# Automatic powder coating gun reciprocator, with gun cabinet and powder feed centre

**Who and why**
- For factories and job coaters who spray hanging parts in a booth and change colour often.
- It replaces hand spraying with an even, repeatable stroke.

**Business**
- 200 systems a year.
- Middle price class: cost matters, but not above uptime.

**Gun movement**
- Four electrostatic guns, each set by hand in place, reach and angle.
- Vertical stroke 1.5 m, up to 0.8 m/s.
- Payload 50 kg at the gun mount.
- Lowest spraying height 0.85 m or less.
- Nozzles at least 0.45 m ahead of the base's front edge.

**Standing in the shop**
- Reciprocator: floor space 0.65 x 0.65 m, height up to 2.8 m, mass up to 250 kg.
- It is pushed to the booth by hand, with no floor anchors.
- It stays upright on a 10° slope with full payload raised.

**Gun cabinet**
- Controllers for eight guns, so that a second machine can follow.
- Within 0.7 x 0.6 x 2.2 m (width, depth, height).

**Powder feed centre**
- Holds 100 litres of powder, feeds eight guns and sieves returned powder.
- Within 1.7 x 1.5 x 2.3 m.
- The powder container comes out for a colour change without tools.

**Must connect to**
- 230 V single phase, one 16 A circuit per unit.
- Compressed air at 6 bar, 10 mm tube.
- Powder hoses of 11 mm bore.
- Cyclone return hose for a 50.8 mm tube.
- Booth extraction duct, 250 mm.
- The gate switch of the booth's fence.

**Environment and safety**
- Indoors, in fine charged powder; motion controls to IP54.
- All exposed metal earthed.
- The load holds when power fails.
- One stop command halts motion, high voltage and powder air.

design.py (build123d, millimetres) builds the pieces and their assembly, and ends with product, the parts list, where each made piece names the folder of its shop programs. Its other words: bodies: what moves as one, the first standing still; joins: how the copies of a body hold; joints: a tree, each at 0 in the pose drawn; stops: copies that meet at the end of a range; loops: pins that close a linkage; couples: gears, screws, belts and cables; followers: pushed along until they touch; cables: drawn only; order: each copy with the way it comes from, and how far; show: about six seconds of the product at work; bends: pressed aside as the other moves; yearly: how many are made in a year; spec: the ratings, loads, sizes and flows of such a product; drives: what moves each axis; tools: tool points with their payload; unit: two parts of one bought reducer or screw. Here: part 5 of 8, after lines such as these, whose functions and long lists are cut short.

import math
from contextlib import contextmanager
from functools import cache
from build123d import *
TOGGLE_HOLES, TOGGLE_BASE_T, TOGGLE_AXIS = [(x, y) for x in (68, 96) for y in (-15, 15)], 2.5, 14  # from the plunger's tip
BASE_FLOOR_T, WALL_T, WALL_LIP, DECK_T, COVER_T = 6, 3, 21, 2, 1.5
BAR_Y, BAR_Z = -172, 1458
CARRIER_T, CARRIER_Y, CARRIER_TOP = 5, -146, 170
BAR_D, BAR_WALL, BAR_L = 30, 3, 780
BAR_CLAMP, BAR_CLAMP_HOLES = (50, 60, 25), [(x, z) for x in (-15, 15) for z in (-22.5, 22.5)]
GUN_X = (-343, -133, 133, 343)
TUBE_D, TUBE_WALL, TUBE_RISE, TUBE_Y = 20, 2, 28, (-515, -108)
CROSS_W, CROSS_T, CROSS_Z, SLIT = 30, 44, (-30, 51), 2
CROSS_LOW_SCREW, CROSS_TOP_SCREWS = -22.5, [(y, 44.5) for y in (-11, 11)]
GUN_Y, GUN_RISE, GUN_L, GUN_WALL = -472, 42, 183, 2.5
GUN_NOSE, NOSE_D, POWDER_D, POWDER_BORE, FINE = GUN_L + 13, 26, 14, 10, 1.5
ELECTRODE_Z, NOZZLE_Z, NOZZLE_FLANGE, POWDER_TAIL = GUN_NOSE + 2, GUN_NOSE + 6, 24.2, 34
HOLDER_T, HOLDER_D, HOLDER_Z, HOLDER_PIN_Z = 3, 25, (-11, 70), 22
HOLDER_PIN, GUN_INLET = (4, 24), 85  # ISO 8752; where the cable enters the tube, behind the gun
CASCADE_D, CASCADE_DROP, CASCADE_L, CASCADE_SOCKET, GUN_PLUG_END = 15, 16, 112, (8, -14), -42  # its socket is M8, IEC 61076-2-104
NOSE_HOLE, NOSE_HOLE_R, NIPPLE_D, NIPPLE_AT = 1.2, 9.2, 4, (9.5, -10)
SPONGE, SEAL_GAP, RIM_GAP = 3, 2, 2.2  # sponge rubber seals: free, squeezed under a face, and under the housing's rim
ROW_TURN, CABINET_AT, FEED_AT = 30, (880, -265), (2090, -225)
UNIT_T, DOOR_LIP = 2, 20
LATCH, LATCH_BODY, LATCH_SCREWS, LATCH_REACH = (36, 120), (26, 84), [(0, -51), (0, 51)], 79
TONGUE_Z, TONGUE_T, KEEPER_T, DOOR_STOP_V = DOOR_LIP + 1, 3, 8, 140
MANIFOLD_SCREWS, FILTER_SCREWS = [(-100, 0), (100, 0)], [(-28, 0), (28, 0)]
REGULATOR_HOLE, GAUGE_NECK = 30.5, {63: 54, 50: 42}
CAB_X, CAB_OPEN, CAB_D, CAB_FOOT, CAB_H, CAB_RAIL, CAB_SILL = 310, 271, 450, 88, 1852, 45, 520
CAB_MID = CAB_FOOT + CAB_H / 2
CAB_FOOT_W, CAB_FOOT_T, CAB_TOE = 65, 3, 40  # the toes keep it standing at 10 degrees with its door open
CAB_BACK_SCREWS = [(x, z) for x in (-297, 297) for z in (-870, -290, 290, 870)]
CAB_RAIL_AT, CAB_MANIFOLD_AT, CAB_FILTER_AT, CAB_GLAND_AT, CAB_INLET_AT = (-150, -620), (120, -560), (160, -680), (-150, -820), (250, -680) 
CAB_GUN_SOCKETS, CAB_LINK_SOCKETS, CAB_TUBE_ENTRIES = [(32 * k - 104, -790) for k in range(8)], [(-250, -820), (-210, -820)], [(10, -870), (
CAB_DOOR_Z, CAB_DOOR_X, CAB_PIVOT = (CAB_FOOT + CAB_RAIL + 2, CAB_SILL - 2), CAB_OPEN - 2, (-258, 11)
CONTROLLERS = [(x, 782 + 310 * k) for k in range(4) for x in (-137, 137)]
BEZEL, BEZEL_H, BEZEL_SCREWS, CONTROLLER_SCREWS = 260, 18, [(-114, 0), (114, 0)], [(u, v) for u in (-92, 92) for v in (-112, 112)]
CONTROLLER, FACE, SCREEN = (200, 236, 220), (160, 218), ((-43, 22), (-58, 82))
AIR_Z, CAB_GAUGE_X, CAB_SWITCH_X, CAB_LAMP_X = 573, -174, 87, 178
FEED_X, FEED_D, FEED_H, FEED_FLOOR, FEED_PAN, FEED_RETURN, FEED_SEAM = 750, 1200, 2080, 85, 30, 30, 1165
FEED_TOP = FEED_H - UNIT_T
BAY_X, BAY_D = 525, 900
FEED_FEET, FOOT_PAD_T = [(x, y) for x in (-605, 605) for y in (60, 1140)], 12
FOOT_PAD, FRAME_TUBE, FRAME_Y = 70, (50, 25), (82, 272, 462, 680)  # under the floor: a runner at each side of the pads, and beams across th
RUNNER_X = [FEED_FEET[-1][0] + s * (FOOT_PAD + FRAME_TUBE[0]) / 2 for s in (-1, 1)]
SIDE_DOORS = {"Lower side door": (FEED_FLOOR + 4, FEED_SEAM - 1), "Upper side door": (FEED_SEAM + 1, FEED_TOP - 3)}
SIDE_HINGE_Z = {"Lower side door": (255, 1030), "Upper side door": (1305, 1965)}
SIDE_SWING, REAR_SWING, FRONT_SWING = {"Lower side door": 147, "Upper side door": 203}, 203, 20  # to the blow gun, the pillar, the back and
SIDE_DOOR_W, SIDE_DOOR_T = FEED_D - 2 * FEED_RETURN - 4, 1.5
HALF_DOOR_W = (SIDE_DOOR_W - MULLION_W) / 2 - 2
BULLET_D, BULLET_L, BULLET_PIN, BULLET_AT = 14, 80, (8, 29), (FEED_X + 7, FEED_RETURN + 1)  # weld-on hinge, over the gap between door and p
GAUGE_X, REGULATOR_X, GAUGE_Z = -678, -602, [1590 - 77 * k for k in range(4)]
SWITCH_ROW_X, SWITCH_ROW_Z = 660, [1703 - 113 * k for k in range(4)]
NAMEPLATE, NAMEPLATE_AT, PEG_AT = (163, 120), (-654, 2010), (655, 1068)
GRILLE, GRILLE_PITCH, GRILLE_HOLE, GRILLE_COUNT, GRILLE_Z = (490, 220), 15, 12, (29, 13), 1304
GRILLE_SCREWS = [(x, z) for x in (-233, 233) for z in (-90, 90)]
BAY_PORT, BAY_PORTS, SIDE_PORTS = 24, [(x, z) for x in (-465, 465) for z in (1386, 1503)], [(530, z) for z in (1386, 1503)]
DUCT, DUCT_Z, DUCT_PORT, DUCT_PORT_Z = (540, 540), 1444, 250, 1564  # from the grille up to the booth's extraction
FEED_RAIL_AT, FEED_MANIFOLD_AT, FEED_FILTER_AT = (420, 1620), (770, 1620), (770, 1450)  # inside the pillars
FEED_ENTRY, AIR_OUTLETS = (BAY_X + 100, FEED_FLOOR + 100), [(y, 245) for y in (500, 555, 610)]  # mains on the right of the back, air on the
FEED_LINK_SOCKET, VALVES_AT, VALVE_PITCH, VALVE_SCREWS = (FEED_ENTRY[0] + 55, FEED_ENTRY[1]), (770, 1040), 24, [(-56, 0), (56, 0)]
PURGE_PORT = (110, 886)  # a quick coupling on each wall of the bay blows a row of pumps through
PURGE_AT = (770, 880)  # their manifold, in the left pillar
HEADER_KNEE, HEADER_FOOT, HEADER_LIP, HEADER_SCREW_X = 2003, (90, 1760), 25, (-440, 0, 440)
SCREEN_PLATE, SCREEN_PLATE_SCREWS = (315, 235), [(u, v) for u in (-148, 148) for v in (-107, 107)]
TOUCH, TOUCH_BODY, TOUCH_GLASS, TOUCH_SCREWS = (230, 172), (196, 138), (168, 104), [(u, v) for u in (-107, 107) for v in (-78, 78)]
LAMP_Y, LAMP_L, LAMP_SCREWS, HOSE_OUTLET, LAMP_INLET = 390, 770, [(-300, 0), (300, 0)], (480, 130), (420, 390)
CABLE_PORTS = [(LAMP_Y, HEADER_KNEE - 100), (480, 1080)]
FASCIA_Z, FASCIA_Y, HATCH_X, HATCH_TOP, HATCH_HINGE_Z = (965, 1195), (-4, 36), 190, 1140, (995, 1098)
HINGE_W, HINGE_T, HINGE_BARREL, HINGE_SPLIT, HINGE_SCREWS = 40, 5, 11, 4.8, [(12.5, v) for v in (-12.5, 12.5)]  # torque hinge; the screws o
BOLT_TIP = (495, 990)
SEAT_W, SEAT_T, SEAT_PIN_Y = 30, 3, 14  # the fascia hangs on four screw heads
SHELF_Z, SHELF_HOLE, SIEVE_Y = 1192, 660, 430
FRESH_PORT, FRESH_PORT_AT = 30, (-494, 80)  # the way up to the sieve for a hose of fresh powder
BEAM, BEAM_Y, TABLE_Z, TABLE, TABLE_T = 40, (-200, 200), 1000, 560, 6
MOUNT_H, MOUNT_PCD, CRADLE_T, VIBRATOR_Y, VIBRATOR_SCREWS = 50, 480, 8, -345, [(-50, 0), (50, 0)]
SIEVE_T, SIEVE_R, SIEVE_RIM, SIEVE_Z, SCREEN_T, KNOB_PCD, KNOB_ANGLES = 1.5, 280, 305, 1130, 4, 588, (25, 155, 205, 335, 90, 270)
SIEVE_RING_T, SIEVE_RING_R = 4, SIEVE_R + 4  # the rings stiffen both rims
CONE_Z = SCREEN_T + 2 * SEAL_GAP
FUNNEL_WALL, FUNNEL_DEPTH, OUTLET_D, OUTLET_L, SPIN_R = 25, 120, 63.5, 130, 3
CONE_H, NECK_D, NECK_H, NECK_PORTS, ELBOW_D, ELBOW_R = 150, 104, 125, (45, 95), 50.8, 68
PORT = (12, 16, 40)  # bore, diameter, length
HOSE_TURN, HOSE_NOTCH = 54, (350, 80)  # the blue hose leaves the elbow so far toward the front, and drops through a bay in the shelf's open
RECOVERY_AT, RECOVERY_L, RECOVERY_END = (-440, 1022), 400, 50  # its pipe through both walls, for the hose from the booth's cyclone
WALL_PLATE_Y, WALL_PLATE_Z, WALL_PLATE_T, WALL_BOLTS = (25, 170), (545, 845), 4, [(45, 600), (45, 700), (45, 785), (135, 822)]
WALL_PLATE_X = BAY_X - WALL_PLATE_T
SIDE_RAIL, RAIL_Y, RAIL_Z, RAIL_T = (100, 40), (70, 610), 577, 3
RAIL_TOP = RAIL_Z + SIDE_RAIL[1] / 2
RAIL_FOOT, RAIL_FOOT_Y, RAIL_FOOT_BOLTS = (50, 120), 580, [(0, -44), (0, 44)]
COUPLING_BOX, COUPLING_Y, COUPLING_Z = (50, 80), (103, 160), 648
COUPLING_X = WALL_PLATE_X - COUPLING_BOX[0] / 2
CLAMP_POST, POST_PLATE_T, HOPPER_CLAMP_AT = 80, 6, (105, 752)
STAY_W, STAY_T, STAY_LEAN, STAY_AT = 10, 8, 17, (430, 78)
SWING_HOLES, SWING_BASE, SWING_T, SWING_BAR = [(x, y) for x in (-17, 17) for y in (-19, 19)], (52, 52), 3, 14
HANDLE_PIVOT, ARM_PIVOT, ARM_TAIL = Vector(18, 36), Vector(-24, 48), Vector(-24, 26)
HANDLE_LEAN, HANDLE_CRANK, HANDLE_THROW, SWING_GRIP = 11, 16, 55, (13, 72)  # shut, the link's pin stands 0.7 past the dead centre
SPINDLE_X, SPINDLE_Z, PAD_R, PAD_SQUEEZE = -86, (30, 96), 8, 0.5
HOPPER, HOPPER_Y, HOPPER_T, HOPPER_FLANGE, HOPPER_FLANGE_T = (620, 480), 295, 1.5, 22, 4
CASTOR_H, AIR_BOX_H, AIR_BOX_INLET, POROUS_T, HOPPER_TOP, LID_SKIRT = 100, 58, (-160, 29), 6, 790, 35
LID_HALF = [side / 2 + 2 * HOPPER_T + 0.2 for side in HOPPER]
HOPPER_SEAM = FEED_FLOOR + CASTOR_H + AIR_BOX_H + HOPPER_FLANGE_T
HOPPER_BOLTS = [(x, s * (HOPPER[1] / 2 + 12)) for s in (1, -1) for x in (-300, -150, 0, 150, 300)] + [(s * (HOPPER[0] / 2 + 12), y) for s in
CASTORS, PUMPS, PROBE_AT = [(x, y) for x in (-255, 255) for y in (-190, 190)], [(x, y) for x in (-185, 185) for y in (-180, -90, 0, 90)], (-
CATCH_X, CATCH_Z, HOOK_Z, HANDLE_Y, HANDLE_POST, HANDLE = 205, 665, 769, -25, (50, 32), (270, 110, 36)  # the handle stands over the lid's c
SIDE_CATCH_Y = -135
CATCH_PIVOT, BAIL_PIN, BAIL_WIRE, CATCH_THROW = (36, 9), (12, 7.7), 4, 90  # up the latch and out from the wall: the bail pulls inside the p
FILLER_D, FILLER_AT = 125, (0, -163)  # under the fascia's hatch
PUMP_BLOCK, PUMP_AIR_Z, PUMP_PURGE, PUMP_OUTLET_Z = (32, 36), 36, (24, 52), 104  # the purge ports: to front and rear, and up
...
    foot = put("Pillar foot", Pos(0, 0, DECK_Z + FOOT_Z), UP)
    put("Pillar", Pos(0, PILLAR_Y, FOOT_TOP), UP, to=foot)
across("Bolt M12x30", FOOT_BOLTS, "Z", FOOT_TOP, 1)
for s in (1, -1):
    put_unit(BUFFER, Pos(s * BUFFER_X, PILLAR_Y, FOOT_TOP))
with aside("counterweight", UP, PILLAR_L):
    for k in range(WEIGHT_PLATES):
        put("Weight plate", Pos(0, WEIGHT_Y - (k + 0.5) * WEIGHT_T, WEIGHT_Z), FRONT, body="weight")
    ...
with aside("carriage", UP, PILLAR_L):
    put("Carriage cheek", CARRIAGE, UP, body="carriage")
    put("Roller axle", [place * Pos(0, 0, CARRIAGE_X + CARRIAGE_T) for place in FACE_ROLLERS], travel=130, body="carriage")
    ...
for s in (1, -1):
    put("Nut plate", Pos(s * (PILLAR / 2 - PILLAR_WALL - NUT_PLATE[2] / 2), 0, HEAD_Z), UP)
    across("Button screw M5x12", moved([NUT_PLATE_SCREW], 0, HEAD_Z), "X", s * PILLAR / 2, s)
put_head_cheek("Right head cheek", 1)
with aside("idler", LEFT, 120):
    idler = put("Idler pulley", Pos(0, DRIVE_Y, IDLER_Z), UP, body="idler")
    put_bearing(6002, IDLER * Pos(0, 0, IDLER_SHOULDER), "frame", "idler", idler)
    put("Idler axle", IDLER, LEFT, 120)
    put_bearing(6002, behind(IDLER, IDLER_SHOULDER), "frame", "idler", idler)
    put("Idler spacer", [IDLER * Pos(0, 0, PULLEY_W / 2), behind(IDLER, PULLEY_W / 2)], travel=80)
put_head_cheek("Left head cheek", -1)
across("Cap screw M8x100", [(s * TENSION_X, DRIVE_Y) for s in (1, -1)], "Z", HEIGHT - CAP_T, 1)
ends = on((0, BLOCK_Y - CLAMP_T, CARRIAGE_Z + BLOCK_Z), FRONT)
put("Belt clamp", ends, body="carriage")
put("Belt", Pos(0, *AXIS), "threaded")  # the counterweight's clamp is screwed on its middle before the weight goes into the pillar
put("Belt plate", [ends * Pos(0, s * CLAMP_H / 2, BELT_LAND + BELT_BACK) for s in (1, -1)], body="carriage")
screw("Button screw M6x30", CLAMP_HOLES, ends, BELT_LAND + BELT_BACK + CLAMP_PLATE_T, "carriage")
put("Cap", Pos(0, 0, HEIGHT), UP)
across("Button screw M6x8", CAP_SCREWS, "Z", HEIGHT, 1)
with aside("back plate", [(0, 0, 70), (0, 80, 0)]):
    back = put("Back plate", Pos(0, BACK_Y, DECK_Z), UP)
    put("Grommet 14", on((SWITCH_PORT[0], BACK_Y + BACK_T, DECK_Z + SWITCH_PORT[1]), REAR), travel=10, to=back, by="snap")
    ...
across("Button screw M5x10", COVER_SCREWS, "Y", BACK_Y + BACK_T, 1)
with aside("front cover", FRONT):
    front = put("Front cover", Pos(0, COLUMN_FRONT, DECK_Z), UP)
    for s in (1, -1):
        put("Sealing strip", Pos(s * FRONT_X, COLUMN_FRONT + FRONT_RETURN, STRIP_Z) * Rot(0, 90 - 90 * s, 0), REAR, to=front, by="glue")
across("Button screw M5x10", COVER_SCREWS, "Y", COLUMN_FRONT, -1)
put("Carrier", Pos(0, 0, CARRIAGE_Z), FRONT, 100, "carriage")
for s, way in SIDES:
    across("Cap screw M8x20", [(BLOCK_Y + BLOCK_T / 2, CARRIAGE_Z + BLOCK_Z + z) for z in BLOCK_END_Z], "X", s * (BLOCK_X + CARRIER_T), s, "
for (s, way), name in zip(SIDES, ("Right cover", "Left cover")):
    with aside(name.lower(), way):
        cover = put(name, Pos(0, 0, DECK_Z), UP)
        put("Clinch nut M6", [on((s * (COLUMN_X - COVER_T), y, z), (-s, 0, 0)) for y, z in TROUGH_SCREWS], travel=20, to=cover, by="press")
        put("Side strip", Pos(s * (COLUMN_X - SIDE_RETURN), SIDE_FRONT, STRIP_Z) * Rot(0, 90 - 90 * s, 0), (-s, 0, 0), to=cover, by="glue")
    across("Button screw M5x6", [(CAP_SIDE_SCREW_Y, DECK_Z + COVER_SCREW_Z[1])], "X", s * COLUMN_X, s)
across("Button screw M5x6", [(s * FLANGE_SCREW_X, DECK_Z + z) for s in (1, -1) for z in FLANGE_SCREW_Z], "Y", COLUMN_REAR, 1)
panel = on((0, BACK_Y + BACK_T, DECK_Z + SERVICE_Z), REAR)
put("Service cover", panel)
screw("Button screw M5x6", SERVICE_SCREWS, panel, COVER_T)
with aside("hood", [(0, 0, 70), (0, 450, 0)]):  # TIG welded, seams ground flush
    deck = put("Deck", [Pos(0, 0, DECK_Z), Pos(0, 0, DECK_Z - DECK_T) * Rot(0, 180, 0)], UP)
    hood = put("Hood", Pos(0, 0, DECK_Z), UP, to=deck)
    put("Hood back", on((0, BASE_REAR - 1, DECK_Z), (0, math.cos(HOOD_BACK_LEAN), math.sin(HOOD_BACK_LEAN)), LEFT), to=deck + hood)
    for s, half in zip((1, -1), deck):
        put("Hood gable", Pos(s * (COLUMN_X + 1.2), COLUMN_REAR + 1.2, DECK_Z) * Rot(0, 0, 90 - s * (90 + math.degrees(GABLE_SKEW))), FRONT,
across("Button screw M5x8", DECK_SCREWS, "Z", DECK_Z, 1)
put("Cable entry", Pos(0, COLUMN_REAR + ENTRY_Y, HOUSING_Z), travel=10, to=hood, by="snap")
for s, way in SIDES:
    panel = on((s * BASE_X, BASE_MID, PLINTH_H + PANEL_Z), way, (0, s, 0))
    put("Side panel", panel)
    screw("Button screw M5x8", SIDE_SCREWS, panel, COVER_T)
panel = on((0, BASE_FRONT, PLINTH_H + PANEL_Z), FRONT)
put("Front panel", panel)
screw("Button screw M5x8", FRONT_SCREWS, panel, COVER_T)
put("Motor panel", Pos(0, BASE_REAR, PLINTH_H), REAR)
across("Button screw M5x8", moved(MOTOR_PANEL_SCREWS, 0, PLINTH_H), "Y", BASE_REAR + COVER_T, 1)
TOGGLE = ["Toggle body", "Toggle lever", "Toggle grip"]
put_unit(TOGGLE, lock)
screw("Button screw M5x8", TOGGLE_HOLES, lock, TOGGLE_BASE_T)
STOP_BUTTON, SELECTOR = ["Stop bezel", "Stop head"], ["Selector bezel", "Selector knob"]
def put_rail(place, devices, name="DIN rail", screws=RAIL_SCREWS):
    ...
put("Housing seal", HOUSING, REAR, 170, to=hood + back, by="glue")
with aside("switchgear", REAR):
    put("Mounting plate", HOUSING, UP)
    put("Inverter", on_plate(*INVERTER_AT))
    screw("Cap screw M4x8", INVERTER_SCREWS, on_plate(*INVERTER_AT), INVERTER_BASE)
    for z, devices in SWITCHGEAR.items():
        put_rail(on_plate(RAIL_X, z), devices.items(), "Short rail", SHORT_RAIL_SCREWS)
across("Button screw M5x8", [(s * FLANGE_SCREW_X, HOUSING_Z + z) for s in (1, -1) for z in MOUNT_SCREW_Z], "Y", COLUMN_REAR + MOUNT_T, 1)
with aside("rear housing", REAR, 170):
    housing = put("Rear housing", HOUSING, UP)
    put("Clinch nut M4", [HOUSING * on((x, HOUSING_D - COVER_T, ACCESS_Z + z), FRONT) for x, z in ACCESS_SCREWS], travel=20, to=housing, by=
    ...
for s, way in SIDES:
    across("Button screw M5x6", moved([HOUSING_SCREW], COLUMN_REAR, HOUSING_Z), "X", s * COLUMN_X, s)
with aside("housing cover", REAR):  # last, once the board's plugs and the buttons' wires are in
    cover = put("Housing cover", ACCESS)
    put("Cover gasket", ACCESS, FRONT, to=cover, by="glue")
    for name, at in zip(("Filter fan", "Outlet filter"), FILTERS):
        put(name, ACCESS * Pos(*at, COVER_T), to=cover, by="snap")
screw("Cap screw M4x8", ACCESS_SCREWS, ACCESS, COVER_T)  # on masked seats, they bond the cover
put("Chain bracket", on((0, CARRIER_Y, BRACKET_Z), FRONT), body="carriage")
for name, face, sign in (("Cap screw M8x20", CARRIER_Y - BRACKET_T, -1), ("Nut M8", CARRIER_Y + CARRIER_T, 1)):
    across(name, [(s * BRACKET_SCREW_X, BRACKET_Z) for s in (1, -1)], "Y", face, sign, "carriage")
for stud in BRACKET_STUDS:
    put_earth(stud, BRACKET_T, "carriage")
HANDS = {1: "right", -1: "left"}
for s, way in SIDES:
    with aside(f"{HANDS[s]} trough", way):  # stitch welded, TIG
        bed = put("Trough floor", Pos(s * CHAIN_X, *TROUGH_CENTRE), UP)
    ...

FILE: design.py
# ---------------------------------------------------------------- Gun bar and guns
half = put("Bar clamp", on((0, CARRIER_Y, BAR_Z), FRONT), body="carriage")
bar = put("Gun bar", on((-BAR_L / 2, BAR_Y, BAR_Z), RIGHT), FRONT, body="carriage", to=half, by="clamp")
put("Bar clamp", on((0, 2 * BAR_Y - CARRIER_Y, BAR_Z), REAR), FRONT, body="carriage", to=bar, by="clamp")
for name, face, sign in (("Cap screw M6x65", 2 * BAR_Y - CARRIER_Y, -1), ("Nut M6", CARRIER_Y + CARRIER_T, 1)):
    across(name, moved(BAR_CLAMP_HOLES, 0, BAR_Z), "Y", face, sign, "carriage")
BAR_LUG = on((0, CARRIER_Y - BAR_CLAMP[2] / 2, BAR_Z - BAR_CLAMP[1] / 2), DOWN, LEFT)  # clamps, bar and tubes are bare aluminium, and pass the earth on
put("Earth lug", BAR_LUG, travel=20, body="carriage")
screw("Button screw M5x8", MIDDLE, BAR_LUG, 1, "carriage")
GUNS = {x: on((x, GUN_Y, BAR_Z + TUBE_RISE + GUN_RISE), FRONT) for x in sorted(GUN_X, key=abs)}

for k, (x, gun) in enumerate(GUNS.items(), 1):
    clamp = put("Cross clamp", Pos(x, BAR_Y, BAR_Z), RIGHT if x > 0 else LEFT, BAR_L / 2, "carriage", bar, "clamp")
    across("Cap screw M6x40", [(x, BAR_Z + CROSS_LOW_SCREW)], "Y", BAR_Y - CROSS_T / 2, -1, "carriage")
    with aside(f"gun {k}", FRONT, 120):
        shell = put("Gun body", gun, body="carriage")
        put("Powder tube", gun, travel=240, body="carriage")
        with aside(f"gun holder {k}", REAR, 130):
            holder = put("Gun holder", gun, body="carriage")
            put("Cascade", gun * Pos(0, -CASCADE_DROP, 0), body="carriage", to=holder, by="glue")
            put("Air nipple", gun * Pos(*NIPPLE_AT), body="carriage", to=holder, by="glue")
        put("Lock nut M14", behind(gun, HOLDER_T), body="carriage")
        put("Potting", gun, "poured", body="carriage", to=shell, by="glue")
        put("Nose seal", gun * Pos(0, 0, GUN_NOSE), body="carriage")
        put_unit([("Electrode holder", "carriage"), ("Electrode", "carriage")], gun * Pos(0, 0, ELECTRODE_Z))
        put("Nozzle", gun * Pos(0, 0, NOZZLE_Z), travel=100, body="carriage")
        put("Nozzle nut", gun * Pos(0, 0, GUN_L + 1), travel=110, body="carriage")
        tube = put("Gun tube", on((x, TUBE_Y[0], BAR_Z + TUBE_RISE), FRONT), REAR, body="carriage", to=clamp, by="clamp")
        put("Spring pin", on((x - HOLDER_PIN[1] / 2, GUN_Y - HOLDER_PIN_Z, BAR_Z + TUBE_RISE), RIGHT), travel=30, body="carriage", to=tube, by="press")
    across("Cap screw M5x25", moved(CROSS_TOP_SCREWS, BAR_Y, BAR_Z), "X", x + CROSS_W / 2, 1, "carriage")
    put("Gun plug", gun * Pos(0, -CASCADE_DROP, 0), REAR, 20, "carriage")
    put("Tube grommet", on((x, GUN_Y + GUN_INLET, BAR_Z + TUBE_RISE), FRONT), UP, 15, "carriage", tube, "snap")
    put("Tube plug", on((x, TUBE_Y[1], BAR_Z + TUBE_RISE), REAR), travel=20, body="carriage", to=tube, by="press")
put("Bar plug", [on((s * BAR_L / 2, BAR_Y, BAR_Z), way) for s, way in SIDES], body="carriage", to=bar, by="press")


# ---------------------------------------------------------------- Gun cabinet
def put_keeper(leaf, w, post, way=None):
    """Keeper and stop on the post that a door of this width shuts against; gives the stop."""
    edge = leaf * Pos(w / 2 + 2, 0, 0)
    put("Latch keeper", edge, way, to=post)
    return put("Door stop", edge * Pos(0, DOOR_STOP_V, 0), way, to=post)


def put_latch(leaf, w, name, t=UNIT_T):
    latch = leaf * Pos(w / 2 + 2 - LATCH_REACH, 0, 0)
    case, spindle = put_unit([("Door latch", name), ("Latch spindle", f"{name} latch")], latch, tuple(turned(DOWN, leaf)))
    screw("Button screw M4x6", LATCH_SCREWS, latch, t, name)
    return latch, [spindle, case]


def put_tongue(latch, name, way=None):
    put("Latch tongue", latch, way, body=f"{name} latch")
    screw("Flange screw", MIDDLE, latch, TONGUE_Z + TONGUE_T, f"{name} latch")


def hang_door(name, shut, stop, latch, holders, at, axis, swing, **words):
    """A door that opens about the axis once its latch has turned by a quarter; the handle, folded in, locks the latch."""
    hinge(name, "frame", (SITE[-1] * Pos(at)).position, axis, range=[0, swing], after={f"{name} latch": 90}, holds_by="hand", **words)
    hinge(f"{name} latch", name, (SITE[-1] * latch).position, turned(UP, SITE[-1] * latch), range=[0, 90], holds_by=holders)
    STOPS.append({"joint": name, "at": 0, "between": [*shut, *stop]})


def put_gauges(d, places):
    fit_in_panel([f"Gauge {d}", f"Dial {d}"], places, UNIT_T, f"Lock nut M{GAUGE_NECK[d]}")
    JOINS.extend([f"Dial {d}-{k + 1}", f"Gauge {d}-{k + 1}", "glue"] for k in range(len(places)))


def put_regulators(places, way):
    put("Regulator", [place * Pos(0, 0, -UNIT_T) for place in places], [(0, 120, 0), way])
    put("Regulator nut", places)


def put_air(manifold, air_filter):
    put("Manifold", manifold)
    screw("Cap screw M4x30", MANIFOLD_SCREWS, manifold, 25)
    put("Air filter", air_filter)
    screw("Button screw M4x5", FILTER_SCREWS, air_filter, 2)


SITE.append(Rot(0, 0, ROW_TURN) * Pos(*CABINET_AT))
legs = put("Cabinet foot", Pos(CAB_X, (CAB_D - CAB_TOE) / 2), UP) + put("Cabinet foot", Pos(-CAB_X, (CAB_D - CAB_TOE) / 2) * Rot(0, 0, 180), UP)
ends = put("Cabinet end", Pos(0, 0, CAB_FOOT), UP, to=legs)  # the body is MIG welded and ground flush
sides = put("Cabinet side", Pos(0, 0, CAB_MID), UP, to=ends) + put("Cabinet side", Pos(0, 0, CAB_MID) * Rot(0, 180, 0), UP, to=ends)
panel = put("Cabinet panel", Pos(), UP, CAB_H, to=sides)
for _, z in CONTROLLERS[::2]:
    put("Cabinet shelf", Pos(0, 0, z - CONTROLLER[1] / 2), UP, CAB_H, to=sides)
put("Cabinet end", Pos(0, 0, CAB_FOOT + CAB_H) * Rot(0, 180, 0), UP, to=sides + panel)
leaf = on((0, 0, sum(CAB_DOOR_Z) / 2), REAR)
stop = put_keeper(leaf, 2 * CAB_DOOR_X, sides[:1])
CAB_STUDS, DOOR_STUD = [on((UNIT_T - CAB_X, y, CAB_SILL - 150), RIGHT, DOWN) for y in (330, 110)], leaf * Pos(-190, -40, UNIT_T) * Rot(0, 0, 90)
weld_studs(CAB_STUDS, sides[1:])
put_lugs(CAB_STUDS)
for k, (x, z) in enumerate(CONTROLLERS, 1):
    face = on((x, UNIT_T - BEZEL_H, z), FRONT)
    with aside(f"controller {k}", FRONT, 260):
        put("Controller bezel", behind(face, 0), UP)
        put_unit(["Controller", "Controller keypad", "Controller display"], face * Pos(0, 0, -UNIT_T), REAR)
        screw("Button screw M4x6", CONTROLLER_SCREWS, face)  # on masked seats, they bond the bezel to the controller's earthed case
        put("Bezel spacer", [behind(face * Pos(u, v), UNIT_T) for u, v in BEZEL_SCREWS], travel=240)
    screw("Button screw M4x22", BEZEL_SCREWS, face)
put_gauges(63, [on((CAB_GAUGE_X, UNIT_T, AIR_Z), FRONT)])
put_regulators([on((0, UNIT_T, AIR_Z), FRONT)], (0, CAB_D, 0))
fit_in_panel(["Air switch bezel", "Air switch knob"], [on((CAB_SWITCH_X, UNIT_T, AIR_Z), FRONT)], UNIT_T, "Contact block")
fit_in_panel(["Lamp bezel", "Lamp lens"], [on((CAB_LAMP_X, UNIT_T, AIR_Z), FRONT)], UNIT_T, "Contact block")
put("Pivot washer", Pos(*CAB_PIVOT, CAB_FOOT + CAB_RAIL), FRONT)
with aside("cabinet door", FRONT):
    shut = put("Cabinet door", leaf, body="cabinet door")
    weld_studs(DOOR_STUD, shut, "cabinet door")
    put_lugs([DOOR_STUD], "cabinet door")
    latch, holders = put_latch(leaf, 2 * CAB_DOOR_X, "cabinet door")
for z, s in ((CAB_FOOT + CAB_RAIL, 1), (CAB_SILL, -1)):
    put("Door pivot", on((*CAB_PIVOT, z), (0, 0, s)), [(0, 0, 20 * s), (0, CAB_D + 20, 0)])
    put("Nut M5", on((*CAB_PIVOT, z - s * UNIT_T), (0, 0, -s)), [(0, 0, -12 * s), (0, CAB_D + 20, 0)])
put_tongue(latch, "cabinet door", [(0, 60, 0), (-100, 0, 0), (0, CAB_D, 0)])
hang_door("cabinet door", shut, stop, latch, holders, (*CAB_PIVOT, CAB_SILL), DOWN, 98)
back = on((0, CAB_D, CAB_MID), FRONT)
GUN_SOCKETS, CAB_LINKS = [[behind(back * Pos(at), UNIT_T) for at in row] for row in (CAB_GUN_SOCKETS, CAB_LINK_SOCKETS)]
with aside("cabinet back", REAR, 100):
    panel = put("Cabinet back", back)
    put_rail(back * Pos(*CAB_RAIL_AT), [("Gun relay", -66), ("Earth terminal", -30), ("Breaker", 0), ("Terminal strip", 48)])
    put_air(back * Pos(*CAB_MANIFOLD_AT), back * Pos(*CAB_FILTER_AT))
    fit_in_panel(["Cable gland"], [behind(back * Pos(*CAB_GLAND_AT), UNIT_T)], UNIT_T, "Lock nut M20")
    fit_in_panel(["Air coupling"], [behind(back * Pos(*CAB_INLET_AT), UNIT_T)], UNIT_T, "Lock nut M16")
    fit_in_panel(["Gun socket"], GUN_SOCKETS, UNIT_T, "Socket nut")
    fit_in_panel(["Control socket"], CAB_LINKS, UNIT_T, "Socket nut")
    put("Tube entry", [behind(back * Pos(at), UNIT_T) for at in CAB_TUBE_ENTRIES], travel=10, to=panel, by="snap")
screw("Button screw M4x6", CAB_BACK_SCREWS, behind(back, UNIT_T))
put("Lead plug", GUN_SOCKETS[:len(GUNS)])
put("Socket cap", GUN_SOCKETS[len(GUNS):])  # these four serve a second reciprocator
put("Control plug", CAB_LINKS)

# ---------------------------------------------------------------- Feed centre
SITE.append(Rot(0, 0, ROW_TURN) * Pos(*FEED_AT))
pan = put("Feed floor", Pos(0, 0, FEED_FLOOR), UP)  # the enclosure is MIG welded and ground flush
FRAME_Z, inner = FEED_FLOOR - UNIT_T - FRAME_TUBE[1] / 2, []
for s in (-1, 1):
    runners = put("Floor runner", [Pos(s * x, FEED_D / 2, FRAME_Z) * Rot(0, 0, 90) for x in RUNNER_X], DOWN, to=pan)
    put("Foot pad", [Pos(x, y, FEED_FLOOR - UNIT_T) for x, y in FEED_FEET if s * x > 0], DOWN, to=pan + runners)
    inner += runners[:1]
put("Floor beam", [Pos(0, y, FRAME_Z) for y in FRAME_Y], DOWN, to=pan + inner)
right, left = put("Right pillar", Pos(), UP, to=pan), put("Lower left pillar", Pos(), UP, to=pan)
upper = put("Upper left pillar", Pos(), UP, to=left)
for pillar, points in ((right, [*bolt_screws(1), PEG_AT]), (left, bolt_screws(-1))):
    put("Clinch nut M5", [on((x, UNIT_T, z), REAR) for x, z in points], travel=20, to=pillar, by="press")
wall = put("Bay wall", Pos(0, BAY_D, 0), REAR, to=pan + right + left + upper)
for (s, _), pillar in zip(SIDES, (right, left)):
    put("Fascia seat", Pos(s * (BAY_X - SEAT_W / 2), 0, 0), FRONT, to=pillar)
beams = put("Sieve beam", [Pos(0, SIEVE_Y + y, TABLE_Z - TABLE_T - BEAM / 2) for y in BEAM_Y], UP, 1200, to=right + left)
DOCK = on((VENT_PORT[0], DOCK_Y, VENT_PORT[1]), FRONT)
dock = put("Vent dock", DOCK, UP, 1200, to=beams[1:])
put("Duct spigot", behind(DOCK, 0), [(0, 60, 0), (0, 0, 1300)], to=dock)
put("Sieve table", Pos(0, SIEVE_Y, TABLE_Z), UP, 1200, to=beams)
FEED_STUDS = [on((BAY_X + UNIT_T, 300, 1450), RIGHT, UP), on((220, BAY_D, 600), FRONT, DOWN), on((130, SIEVE_Y + BEAM_Y[0] - BEAM / 2, TABLE_Z - TABLE_T - BEAM / 2), FRONT, LEFT)]  # supply, hopper, sieve
for stud, piece in zip(FEED_STUDS, (right, wall, beams[:1])):
    weld_studs(stud, piece)
DUCT_SPIGOT = on((VENT_PORT[0], VENT_DUCT_Y, DUCT_Z - DUCT[1] / 2), DOWN)
duct = put("Lower duct half", Pos(0, 0, DUCT_Z), REAR, FEED_D - BAY_D, to=wall)
put("Duct spigot", DUCT_SPIGOT, to=duct)
duct += put("Duct half", Pos(0, 0, DUCT_Z) * Rot(0, 180, 0), REAR, FEED_D - BAY_D, to=wall + duct)
DOORWAYS = {"right": (1, 1, SIDE_DOOR_W), "front left": (-1, 1, HALF_DOOR_W), "rear left": (-1, -1, HALF_DOOR_W)}  # side, the way along y from hinges to latch, width
LEAVES = {(doorway, name): on((s * FEED_X, (FEED_D + k * (w - SIDE_DOOR_W)) / 2, sum(heights) / 2), (-s, 0, 0), (0, k, 0)) for doorway, (s, k, w) in DOORWAYS.items() for name, heights in SIDE_DOORS.items()}
with aside("feed back", REAR):
    rear = put("Feed back", Pos(0, FEED_D, 0), REAR, to=pan)
    stops = {key: put_keeper(leaf, SIDE_DOOR_W, rear) for key, leaf in LEAVES.items() if key[0] == "right"}
RECOVERY = on((RECOVERY_AT[0], FEED_D + RECOVERY_END, RECOVERY_AT[1]), FRONT)
put("Recovery pipe", RECOVERY, REAR, RECOVERY_L, to=wall + rear)
with aside("mullion", LEFT):
    mullion = put("Mullion", Pos(-FEED_X, FEED_D / 2, 0), UP, to=pan)
    stops |= {key: put_keeper(leaf, HALF_DOOR_W, mullion) for key, leaf in LEAVES.items() if key[0] != "right"}
shelf = put("Shelf", Pos(0, 0, SHELF_Z), UP, 1000, to=right + upper + wall)
put("Feed roof", Pos(0, 0, FEED_TOP), UP, to=right + upper + wall + rear + mullion)

# The enclosure is coated now, while it is empty
put("Levelling foot", [Pos(x, y) for x, y in FEED_FEET], DOWN)
put_lugs(FEED_STUDS)
grille = on((0, BAY_D, GRILLE_Z), FRONT)
put("Grille", grille, travel=BAY_D)
screw("Button screw M4x6", GRILLE_SCREWS, grille, COVER_T)
put("Hole plug", [on((x, BAY_D, z), FRONT) for x, z in BAY_PORTS if x > 0], travel=10, to=wall, by="snap")
for s, pillar in ((1, right), (-1, upper)):
    put("Hole plug", [on((s * BAY_X, y, z), (-s, 0, 0)) for y, z in SIDE_PORTS], travel=10, to=pillar, by="snap")
put("Grommet 16", [on((s * COUPLING_X, BAY_D, COUPLING_Z), FRONT) for s in (1, -1)], travel=10, to=wall, by="snap")
put("Vent gasket", DOCK * Pos(0, 0, DOCK_T), travel=DOCK_Y, to=dock, by="glue")
put("Step grommet", Pos(*FRESH_PORT_AT, SHELF_Z), travel=10, to=shelf, by="snap")

sieve = Pos(0, SIEVE_Y, SIEVE_Z)
SIEVE_STUD = on((0, SIEVE_Y + VIBRATOR_Y + 40, TABLE_Z + MOUNT_H), DOWN)
with aside("funnel", [(0, 0, 100), (0, 58, 0), (0, 0, 240), (0, -BAY_D, 0)]):  # TIG welded and polished; it goes down through the shelf
    funnel = put("Funnel", sieve)
    put("Funnel ring", sieve * Pos(0, 0, -SIEVE_T - SIEVE_RING_T), DOWN, 130, to=funnel)  # stitched between the holes
    cradle = put("Cradle", Pos(0, SIEVE_Y, TABLE_Z + MOUNT_H), DOWN, to=funnel)
    put("Outlet", behind(sieve, FUNNEL_DEPTH + SIEVE_T), to=funnel)
    weld_studs(SIEVE_STUD, cradle)
    put_lugs([SIEVE_STUD])
    put("Sieve mount", [Pos(x, SIEVE_Y + y, TABLE_Z) for x, y in MOUNTS], DOWN)
for x, y in MOUNTS:
    put("Bolt M8x16", on((x, SIEVE_Y + y, TABLE_Z - TABLE_T), DOWN), [(0, 0, -80), (0, -700, 0)])
shaker = Pos(0, SIEVE_Y + VIBRATOR_Y, TABLE_Z + MOUNT_H + CRADLE_T)
put("Vibrator", shaker, FRONT, 150)
put("Cap screw M6x12", [shaker * Pos(u, v, 6) for u, v in VIBRATOR_SCREWS], [(0, 0, 25), (0, -150, 0)])
OVER_SHELF = [(0, 0, 120), (0, -800, 0)]
with aside("sieve screen", OVER_SHELF):  # its gaskets conduct, and earth screen and cone
    mesh = put("Sieve screen", sieve * Pos(0, 0, SEAL_GAP))
    for z, way in ((SEAL_GAP - SPONGE, DOWN), (SEAL_GAP + SCREEN_T, UP)):
        put("Sieve gasket", sieve * Pos(0, 0, z), way, to=mesh, by="glue")
with aside("sieve cone", OVER_SHELF):  # TIG welded and polished
    cone = put("Sieve cone", sieve * Pos(0, 0, CONE_Z))
    put("Cone ring", sieve * Pos(0, 0, CONE_Z + SIEVE_T), travel=160, to=cone)
    throat = sieve * Pos(0, 0, CONE_Z + CONE_H + SIEVE_T)
    neck = put("Sieve neck", throat, to=cone)
    lid = put("Neck lid", throat * Pos(0, 0, NECK_H), to=neck)
    put("Elbow", throat * Pos(0, 0, NECK_H + UNIT_T) * Rot(0, 0, HOSE_TURN), to=lid)
    put("Neck port", [throat * on((s * NECK_D / 2, 0, z), way) for s, way in SIDES for z in NECK_PORTS], to=neck)
put("Port cap", [throat * on((s * (NECK_D / 2 + PORT[2]), 0, z), way) for s, way in SIDES for z in NECK_PORTS], travel=30)
JOINS.extend([f"Port cap-{k}", f"Neck port-{k}", "press"] for k in range(1, 5))
for name, points in (("Star knob", KNOBS[:4]), ("Low star knob", KNOBS[4:])):
    put(name, [sieve * Pos(u, v, CONE_Z + SIEVE_T + SIEVE_RING_T) for u, v in points], [(0, 0, 430), (0, -800, 0)])

with aside("header", FRONT, BAY_D + 50):
    header = put("Header", Pos(), UP)
    put("Grommet 16", [on((x, y, HEADER_FOOT[1]), DOWN) for x, y in (HOSE_OUTLET, LAMP_INLET)], travel=10, to=header, by="snap")
    lamp = on((0, LAMP_Y, HEADER_FOOT[1]), DOWN)
    put("Bay lamp", lamp)
    screw("Button screw M4x6", LAMP_SCREWS, behind(lamp, UNIT_T))
    screen = SCREEN_PLANE.location
    with aside("touch panel", tuple(turned(UP, screen))):
        put("Screen plate", screen)
        JOINS.append([*put_unit(["Touch panel", "Touch glass"], screen * Pos(0, 0, UNIT_T)), "glue"])
        screw("Button screw M4x6", TOUCH_SCREWS, behind(screen, 0))
    screw("Button screw M4x6", SCREEN_PLATE_SCREWS, screen, UNIT_T)
across("Button screw M4x6", [(x, 15) for x in HEADER_SCREW_X], "Z", FEED_H, 1)
across("Button screw M4x6", [(x, HEADER_FOOT[1] + 15) for x in HEADER_SCREW_X], "Y", BAY_D + UNIT_T, 1)
put("Nameplate", on((NAMEPLATE_AT[0], 0, NAMEPLATE_AT[1]), FRONT), to=upper, by="glue")
put_gauges(50, [on((GAUGE_X, 0, z), FRONT) for z in GAUGE_Z])
put_regulators([on((REGULATOR_X, 0, z), FRONT) for z in GAUGE_Z], (-220, 0, 0))
fit_in_panel(SELECTOR, [on((SWITCH_ROW_X, 0, z), FRONT) for z in SWITCH_ROW_Z[:3]], UNIT_T, "Contact block")
fit_in_panel(STOP_BUTTON, [on((SWITCH_ROW_X, 0, SWITCH_ROW_Z[3]), FRONT)], UNIT_T, "Contact block")
fit_in_panel(["Cable gland"], [on((FEED_ENTRY[0], FEED_D, FEED_ENTRY[1]), REAR)], UNIT_T, "Lock nut M20")
fit_in_panel(["Air coupling"], [on((-FEED_ENTRY[0], FEED_D, FEED_ENTRY[1]), REAR)], UNIT_T, "Lock nut M16")
FEED_LINK = on((FEED_LINK_SOCKET[0], FEED_D, FEED_LINK_SOCKET[1]), REAR)
fit_in_panel(["Control socket"], [FEED_LINK], UNIT_T, "Socket nut")
put("Control plug", FEED_LINK)
VALVES, PURGE = [on((-BAY_X - UNIT_T, *at), LEFT, FRONT) for at in (VALVES_AT, PURGE_AT)]
put("Valve block", VALVES)
screw("Cap screw M4x30", VALVE_SCREWS, VALVES, 25)
put("Manifold", PURGE)
screw("Cap screw M4x30", MANIFOLD_SCREWS, PURGE, 25)


def put_in_pillar(nut, s, points):
    """Nuts behind a wall of the bay; they come in through the rear half of the doorway."""
    for y, z in points:
        put(nut, on((s * (BAY_X + UNIT_T), y, z), (s, 0, 0)), [(100 * s, 0, 0), (0, BAY_D - y, 0), (200 * s, 0, 0)])


def put_swing_clamp(place, name, ramp):
    """Handle, link and arm close a loop of four bars."""
    arm, link = f"{name} arm", f"{name} link"
    base, handle, *_, pad = put_unit(["Swing base", ("Swing handle", name), ("Swing grip", name), ("Swing link", link), ("Swing arm", arm), ("Swing spindle", arm), ("Swing pad", arm)], place)
    put("Cap screw M6x12", [place * Pos(u, v, SWING_T) for u, v in SWING_HOLES], [turned((0, 0, 150), place), (0, -200, 0)])
    pivot, knee, shoulder, tail = [sited(place, (pin.X, 0, pin.Y), FRONT) for pin in (HANDLE_PIVOT, LINK_PIN, ARM_PIVOT, ARM_TAIL)]
    hinge(name, "frame", *pivot, range=[0, HANDLE_THROW], holds_by=[pad, ramp])
    hinge(link, name, *knee)
    hinge(arm, "frame", *shoulder)
    LOOPS.append({"between": [link, arm], "at": xyz(tail[0]), "axis": tail[1]})
    STOPS.extend({"joint": name, "at": end, "between": [handle, base]} for end in (0, HANDLE_THROW))


COUPLINGS = {s: on((s * COUPLING_X, COUPLING_Y[0] - RAIL_T, COUPLING_Z), FRONT) for s in (1, -1)}

for k, (s, way) in enumerate(SIDES, 1):
    inward, rail_x = (-s, 0, 0), s * (WALL_PLATE_X - SIDE_RAIL[0] / 2)
    seat = on((s * WALL_PLATE_X, *HOPPER_CLAMP_AT), inward, UP)
    with aside(f"{HANDS[s]} bracket", [(-s * 20, 0, 0), (0, -RAIL_Y[1] - 50, 0)]):  # MIG welded in a jig, and coated
        plate = put("Wall plate", Pos(s * (BAY_X - WALL_PLATE_T / 2), 0, 0), inward)
        box = put("Coupling box", behind(COUPLINGS[s], RAIL_T), inward, to=plate)
        put("Coupling plate", COUPLINGS[s] * Pos(0, 0, -RAIL_T), to=box)
        post = put("Clamp post", seat, to=plate)
        put("Post plate", seat * Pos(0, 0, CLAMP_POST), to=post)
        rail = put("Side rail", on((rail_x, RAIL_Y[0], RAIL_Z), REAR), inward, to=plate)
        put("Rail end", [on((rail_x, y, RAIL_Z), end) for y, end in zip(RAIL_Y, (FRONT, REAR))], to=rail)
        put("Rail foot", Pos(s * (BAY_X - WALL_PLATE_T / 2), RAIL_FOOT_Y, RAIL_Z), way, to=rail)
        put("Rail stay", Pos(s * STAY_AT[0], STAY_AT[1], RAIL_TOP) * Rot(0, 0, 90 - 90 * s), inward, to=rail + post)
        put("Hopper guide", Pos(s * HOPPER[0] / 2, HOPPER_Y + HOPPER[1] / 2, RAIL_TOP + RAIL_T / 2) * Rot(0, 90 - 90 * s, 0), UP, to=rail)
    put("Bolt M8x16", [on((s * WALL_PLATE_X, *at), inward) for at in BRACKET_BOLTS], [(-s * 300, 0, 0), (0, -RAIL_Y[1] - 50, 0)])
    put_in_pillar("Nut M8", s, BRACKET_BOLTS)
    put("Quick coupling", COUPLINGS[s], travel=200)
    put("Lock nut M16", behind(COUPLINGS[s], RAIL_T), [(0, 80, 0), (-s * 200, 0, 0), (0, -300, 0)])
    put("Quick coupling", on((s * BAY_X, *PURGE_PORT), inward), [(-s * 60, 0, 0), (0, -200, 0)])
    put_in_pillar("Lock nut M16", s, [PURGE_PORT])
    put_swing_clamp(seat * Pos(0, 0, CLAMP_POST + POST_PLATE_T), f"{HANDS[s]} clamp", f"Clamp ramp-{k}")
for y, z in AIR_OUTLETS[::-1]:
    put("Air coupling", on((-BAY_X, y, z), RIGHT), [(60, 0, 0), (0, -BAY_D, 0)])
    put_in_pillar("Lock nut M16", -1, [(y, z)])
for (s, way), pillar, ports in zip(SIDES, (right, upper), (CABLE_PORTS, CABLE_PORTS[:1])):
    put("Grommet 30", [on((s * (BAY_X + UNIT_T), y, z), way) for y, z in ports], travel=10, to=pillar, by="snap")
put_rail(on((BAY_X + UNIT_T, *FEED_RAIL_AT), RIGHT), [("Earth terminal", -72), ("Breaker", -47), ("Power supply", -10.5), ("PLC", 44)])
put_air(*[on((-BAY_X - UNIT_T, *at), LEFT, FRONT) for at in (FEED_MANIFOLD_AT, FEED_FILTER_AT)])
for (doorway, (s, k, w)), posts in zip(DOORWAYS.items(), ((right, right), (left, upper), (rear, rear))):
    for name, post in zip(SIDE_DOORS, posts):
        leaf, body = LEAVES[doorway, name], f"{doorway} {name.lower()}"
        with aside(body, [(0, -25 * k, 0), (80 * s, 0, 0)]):
            shut = put(name if s > 0 else name.replace("side", "half"), leaf, body=body)
            latch, holders = put_latch(leaf, w, body, SIDE_DOOR_T)
            put_tongue(latch, body)
        ORDER[-1]["turn"] = {"at": xyz((SITE[-1] * leaf * Pos(w / 2, 0)).position), "axis": xyz(UP), "angle": 3 * s * k}  # the tongue is hooked in first
        knuckles = [Pos(s * BULLET_AT[0], BULLET_AT[1] if k > 0 else FEED_D - BULLET_AT[1], z) * Rot(0, 0, 90 - 90 * k) for z in SIDE_HINGE_Z[name]]
        for knuckle in knuckles:  # the halves are welded with the bare door in place, and it is hung again after coating
            halves = stand(f"{HANDS[s * k].title()} pin half", knuckle) + stand(f"{HANDS[s * k].title()} socket half", knuckle, body)
            step(halves, (s, 0, 0))
            JOINS.extend([half, other, "weld"] for half, other in zip(halves, post + shut))
        swing = SIDE_SWING[name] if s > 0 else FRONT_SWING if k > 0 else REAR_SWING  # beside the cabinet, the front halves open far enough to be lifted off
        hang_door(body, shut, stops[doorway, name], latch, holders, knuckles[0].position, (0, 0, -s * k), swing, lifts_off=True)

for z in (FASCIA_Z[0], FASCIA_Z[1] - UNIT_T - 0.5):
    put("Cap screw M5x8", [Pos(s * (BAY_X - SEAT_W / 2), SEAT_PIN_Y, z) for s in (1, -1)], [(0, 0, 20), (0, -60, 0)])
with aside("fascia", [(0, 0, 8), (0, -60, 0)]):
    fascia = put("Fascia", Pos(), UP)
    put("Fascia lip", Pos(0, FASCIA_Y[0] + 2 * UNIT_T, FASCIA_Z[1]), UP, to=fascia)  # stitched from behind, before coating
    put("Hatch", Pos(0, FASCIA_Y[0], 0), FRONT, body="hatch")
    for z in HATCH_HINGE_Z:
        knuckle = on((-HATCH_X - 1, FASCIA_Y[0], z), FRONT)
        holders = put_unit(["Fixed leaf", ("Moving leaf", "hatch")], knuckle)
        for s, body in ((-1, "frame"), (1, "hatch")):
            screw("Countersunk screw M4x12", [(s * u, v) for u, v in HINGE_SCREWS], knuckle, HINGE_T, body)
            screw("Nut M4", [(s * u, v) for u, v in HINGE_SCREWS], behind(knuckle, UNIT_T), 0, body)
hinge("hatch", "frame", (SITE[-1] * knuckle * Pos(0, 0, HINGE_BARREL / 2)).position, DOWN, range=[0, 170], holds_by=holders)
JOINS.extend([fascia[0], f"Fascia seat-{k}", "rests"] for k in (1, 2))
for s, way in SIDES:
    clamp = on((s * BOLT_TIP[0], 0, BOLT_TIP[1]), FRONT, way)
    put_unit(TOGGLE, clamp)  # it bolts the fascia
    screw("Button screw M5x8", TOGGLE_HOLES, clamp, TOGGLE_BASE_T)
peg = on((PEG_AT[0], 0, PEG_AT[1]), FRONT)
put("Blow gun", peg * Pos(0, -2, 35))
put("Peg", peg)
JOINS.append(["Blow gun-1", "Peg-1", "linked"])

hopper = Pos(0, HOPPER_Y, HOPPER_SEAM)
HOPPER_STUDS, LID_STUD = [on((x, HOPPER_Y + HOPPER[1] / 2, 660), REAR, way) for x, way in ((190, DOWN), (240, UP))], on((240, HOPPER_Y + 190, HOPPER_TOP), UP, REAR)


def catch_places(half, z):
    """Two on the front and one on each side of a box of these half sizes, and one on its back."""
    seen = [place for s, way in SIDES for place in (on((s * CATCH_X, HOPPER_Y - half[1], z), FRONT), on((s * half[0], HOPPER_Y + SIDE_CATCH_Y, z), way, (0, s, 0)))]
    return [*seen, on((0, HOPPER_Y + half[1], z), REAR, LEFT)]


def put_catch(place, k, wall):
    """Lifting the lever pushes the bail up out of its hook."""
    name, bail_name, hook = f"catch {k}", f"bail {k}", f"Catch hook-{k}"
    base, lever, bail = put_unit([("Hopper catch", "hopper"), ("Catch lever", name), ("Catch bail", bail_name)], place, to=wall)
    hinge(name, "hopper", *sited(place, (0, *CATCH_PIVOT), LEFT), range=[0, CATCH_THROW], after={"hopper": HOPPER_TRAVEL}, holds_by=[bail, hook])
    hinge(bail_name, name, *sited(place, (0, *BAIL_PIN), RIGHT))
    FOLLOWERS.append({"joint": bail_name, "between": [bail, hook, *wall, "Hopper lid-1"], "pushed": True})
    STOPS.extend({"joint": name, "at": end, "between": [lever, base]} for end in (0, CATCH_THROW))
    return {name: CATCH_THROW, bail_name: CATCH_THROW + 20}


# The hopper is filled in place, through the sieve or the lid's plug. For a change of colour the two clamps are opened and the two purge hoses unplugged,
# and it rolls out onto a low trolley: sleeve and vent let go by themselves, and the leads stay on. Outside, the lid lifts off with its pumps
with aside("hopper", FRONT, HOPPER_TRAVEL):  # TIG welded and brushed
    box = put("Air box", hopper * Pos(0, 0, -HOPPER_FLANGE_T - AIR_BOX_H), body="hopper")
    put("Hopper flange", hopper * Pos(0, 0, -HOPPER_FLANGE_T), body="hopper", to=box)
    put("Plate rib", [hopper * Pos(x, 0) for x in PLATE_RIB_X], travel=70, body="hopper", to=box)
    for u, v in CASTORS:
        put_unit([("Castor fork", "hopper"), ("Castor wheel", "hopper")], Pos(u, HOPPER_Y + v, FEED_FLOOR + CASTOR_H) * Rot(0, 0, 35), DOWN)
    across("Nut M10", moved(CASTORS, 0, HOPPER_Y), "Z", FEED_FLOOR + CASTOR_H + HOPPER_T, 1, "hopper")
    fit_in_panel(["Air restrictor"], [on((HOPPER[0] / 2, HOPPER_Y + AIR_BOX_INLET[0], FEED_FLOOR + CASTOR_H + AIR_BOX_INLET[1]), RIGHT)], HOPPER_T, "Lock nut M16", "hopper")
    fit_in_panel(["Relief valve"], [on((RELIEF_AT[0], HOPPER_Y + HOPPER[1] / 2, FEED_FLOOR + CASTOR_H + RELIEF_AT[1]), REAR)], HOPPER_T, "Lock nut M16", "hopper")
    put("Fluidising plate", hopper, body="hopper")
    screw("Wide washer", PLATE_SCREWS, hopper, POROUS_T, "hopper")
    screw("Button screw M5x12", PLATE_SCREWS, hopper, POROUS_T + 1.5, "hopper")
    with aside("hopper shell", UP):
        flange = put("Hopper flange", hopper * Pos(0, 0, POROUS_T), body="hopper")
        half = put("Hopper half", hopper * Pos(0, 0, POROUS_T + HOPPER_FLANGE_T), body="hopper", to=flange)
        rear = put("Hopper half", hopper * Pos(0, 0, POROUS_T + HOPPER_FLANGE_T) * Rot(0, 0, 180), body="hopper", to=flange + half)
        for s, way in SIDES:
            put("Clamp ramp", Pos(s * HOPPER[0] / 2, HOPPER_CLAMP_AT[0], HOPPER_CLAMP_AT[1] + SPINDLE_X) * Rot(0, 90 - 90 * s, 0), way, body="hopper", to=half)
        UNLATCHED = {"hopper": HOPPER_TRAVEL}
        for k, place in enumerate(catch_places([side / 2 for side in HOPPER], CATCH_Z), 1):
            UNLATCHED |= put_catch(place, k, half if place.position.Y < HOPPER_Y else rear)
        weld_studs(HOPPER_STUDS, rear, "hopper")
        put_lugs(HOPPER_STUDS, "hopper")
    for u, v in HOPPER_BOLTS:
        outward = (u, 0, 0) if abs(u) > HOPPER[0] / 2 else (0, v, 0)
        put("Bolt M6x20", hopper * Pos(u, v, POROUS_T + HOPPER_FLANGE_T), [(0, 0, 40), outward], body="hopper")
        put("Nut M6", behind(hopper * Pos(u, v), HOPPER_FLANGE_T), [(0, 0, -10), outward], body="hopper")
    top = Pos(0, HOPPER_Y, HOPPER_TOP)
    with aside("hopper lid", UP, LID_LIFT):
        lid = put("Hopper lid", top, body="lid")
        put("Catch hook", catch_places(LID_HALF, HOOK_Z), body="lid", to=lid)
        bend = put("Vent elbow", top * Pos(VENT_AT) * Rot(0, 0, -90), body="lid", to=lid)
        put("Vent spigot", DOCK * Pos(0, 0, DOCK_T + SEAL_GAP), REAR, body="lid", to=bend)
        weld_studs(LID_STUD, lid, "lid")
        post = put("Handle post", top * Pos(0, HANDLE_Y), body="lid", to=lid)
        put("Lid handle", top * Pos(0, HANDLE_Y, HANDLE_POST[1]), body="lid", to=post)
        put_lugs([LID_STUD], "lid")
        put("Lid gasket", top * Pos(0, 0, -HOPPER_T), DOWN, body="lid", to=lid, by="glue")
        for k, (u, v) in enumerate(PUMPS, 1):
            place = top * Pos(u, v)
            with aside(f"pump {k}", UP, 520):
                pump = put("Powder pump", place * Rot(0, 0, 180 * (u < 0)), body="lid")
                put("Pump nipple", [place * on((s * PUMP_BLOCK[0] / 2, 0, PUMP_AIR_Z), way, (0, s, 0)) for s, way in SIDES], travel=20, body="lid")
                if v == PUMPS[0][1]:  # the purge air ends at the front pump of a row
                    put("Blanking plug", place * on((0, -PUMP_PURGE[0], PUMP_PURGE[1]), FRONT), travel=20, body="lid", to=pump, by="press")
        put("Level probe", top * Pos(*PROBE_AT), travel=280, body="lid")
        put("Lock nut M20", [behind(top * Pos(u, v), HOPPER_T) for u, v in [*PUMPS, PROBE_AT]], travel=520, body="lid")
        plug = put("Filler plug", top * Pos(FILLER_AT), body="filler plug")
    BENCH[-1][-1]["aside"] = {f"Catch bail-{k}": turned((0, 0, 30), place) for k, place in enumerate(AT["Catch bail"], 1)}  # the bails are swung out while the lid goes on
slide("hopper", "frame", *sited(hopper, (0, 0, FEED_FLOOR - HOPPER_SEAM), FRONT), HOPPER_TRAVEL, after={f"{hand} clamp": HANDLE_THROW for hand in HANDS.values()}, comes_out=True, lifts_off=True)
slide("lid", "hopper", *sited(top, (0, 0, 0), UP), LID_LIFT, after=UNLATCHED, comes_out=True, holds_by="hand")
slide("filler plug", "lid", *sited(top, FILLER_AT, UP), 40, comes_out=True, holds_by=[*plug, *lid])
STOPS.append({"joint": "hopper", "at": 0, "between": [*rear, "Hopper guide-1"]})
put("Sleeve", Pos(0, SIEVE_Y, SLEEVE_Z[0]), "opened", to=["Outlet-1"], by="press")  # stretched over the tube
HOSE_END = Pos(690, -120, 8.5) * Rot(0, 0, 45)
put("Hose plug", HOSE_END, FRONT)


# ================================================================ Assembly
if __name__ == "__main__":
    assembly = Compound(children=[
        *[place * piece for piece in [make_plinth()] for place in AT["Plinth"]],  # Plinth
        *[place * piece for piece in [make_wheel_rib()] for place in AT["Wheel rib"]],  # Wheel rib
        *[place * piece for piece in [make_ballast_plate()] for place in AT["Ballast plate"]],  # Ballast plate
        *[place * piece for piece in [make_lock_plate()] for place in AT["Lock plate"]],  # Lock plate
        *[place * piece for piece in [make_wheel()] for place in AT["Wheel"]],  # Wheel
        *[place * piece for piece in [make_wheel_axle()] for place in AT["Wheel axle"]],  # Wheel axle

        *[place * piece for piece in [make_base_floor()] for place in AT["Base floor"]],  # Base floor
        *[place * piece for piece in [make_reducer_cheek()] for place in AT["Reducer cheek"]],  # Reducer cheek
        *[place * piece for piece in [make_bearing_cheek()] for place in AT["Bearing cheek"]],  # Bearing cheek
        *[place * piece for piece in [make_base_side()] for place in AT["Base side"]],  # Base side
        *[place * piece for piece in [make_base_front()] for place in AT["Base front"]],  # Base front
        *[place * piece for piece in [make_base_rear()] for place in AT["Base rear"]],  # Base rear
        *[place * piece for piece in [make_earth_lug()] for place in AT["Earth lug"]],  # Earth lug
        *[place * piece for piece in [make_cable_gland()] for place in AT["Cable gland"]],  # Cable gland
        *[place * piece for piece in [make_round_socket()] for place in AT["Gun socket"]],  # Gun socket
        *[place * piece for piece in [make_round_socket()] for place in AT["Control socket"]],  # Control socket
        *[place * piece for piece in [make_round_plug()] for place in AT["Control plug"]],  # Control plug
        *[place * piece for piece in [make_round_plug()] for place in AT["Lead plug"]],  # Lead plug
        *[place * piece for piece in [make_socket_cap()] for place in AT["Socket cap"]],  # Socket cap
        *[place * piece for piece in [make_weld_stud()] for place in AT["Weld stud"]],  # Weld stud
        *[place * piece for piece in [make_lock_nut(16, 1.5, 2.5)] for place in AT["Socket nut"]],  # Socket nut
        *[place * piece for piece in [make_reducer_housing()] for place in AT["Reducer housing"]],  # Reducer housing
        *[place * piece for piece in [make_worm()] for place in AT["Worm"]],  # Worm
        *[place * piece for piece in [make_worm_wheel()] for place in AT["Worm wheel"]],  # Worm wheel
        *[place * piece for piece in [make_motor_housing()] for place in AT["Motor housing"]],  # Motor housing
        *[place * piece for piece in [make_motor_cowl()] for place in AT["Motor cowl"]],  # Motor cowl
        *[place * piece for piece in [make_motor_shaft()] for place in AT["Motor shaft"]],  # Motor shaft
        *[place * piece for piece in [make_drive_pulley()] for place in AT["Drive pulley"]],  # Drive pulley
        *[place * piece for piece in [make_drive_shaft()] for place in AT["Drive shaft"]],  # Drive shaft
        *[place * piece for piece in [make_key(70)] for place in AT["Key 8x7x70"]],  # Key 8x7x70
        *[place * piece for piece in [make_key(40)] for place in AT["Key 8x7x40"]],  # Key 8x7x40
        *[place * piece for piece in [make_bearing_housing()] for place in AT["Bearing housing"]],  # Bearing housing
        *[place * piece for piece in [make_bearing_insert()] for place in AT["Bearing insert"]],  # Bearing insert
        *[place * piece for piece in [make_coupling()] for place in AT["Coupling"]],  # Coupling
        *[place * piece for piece in [make_encoder_bracket()] for place in AT["Encoder bracket"]],  # Encoder bracket
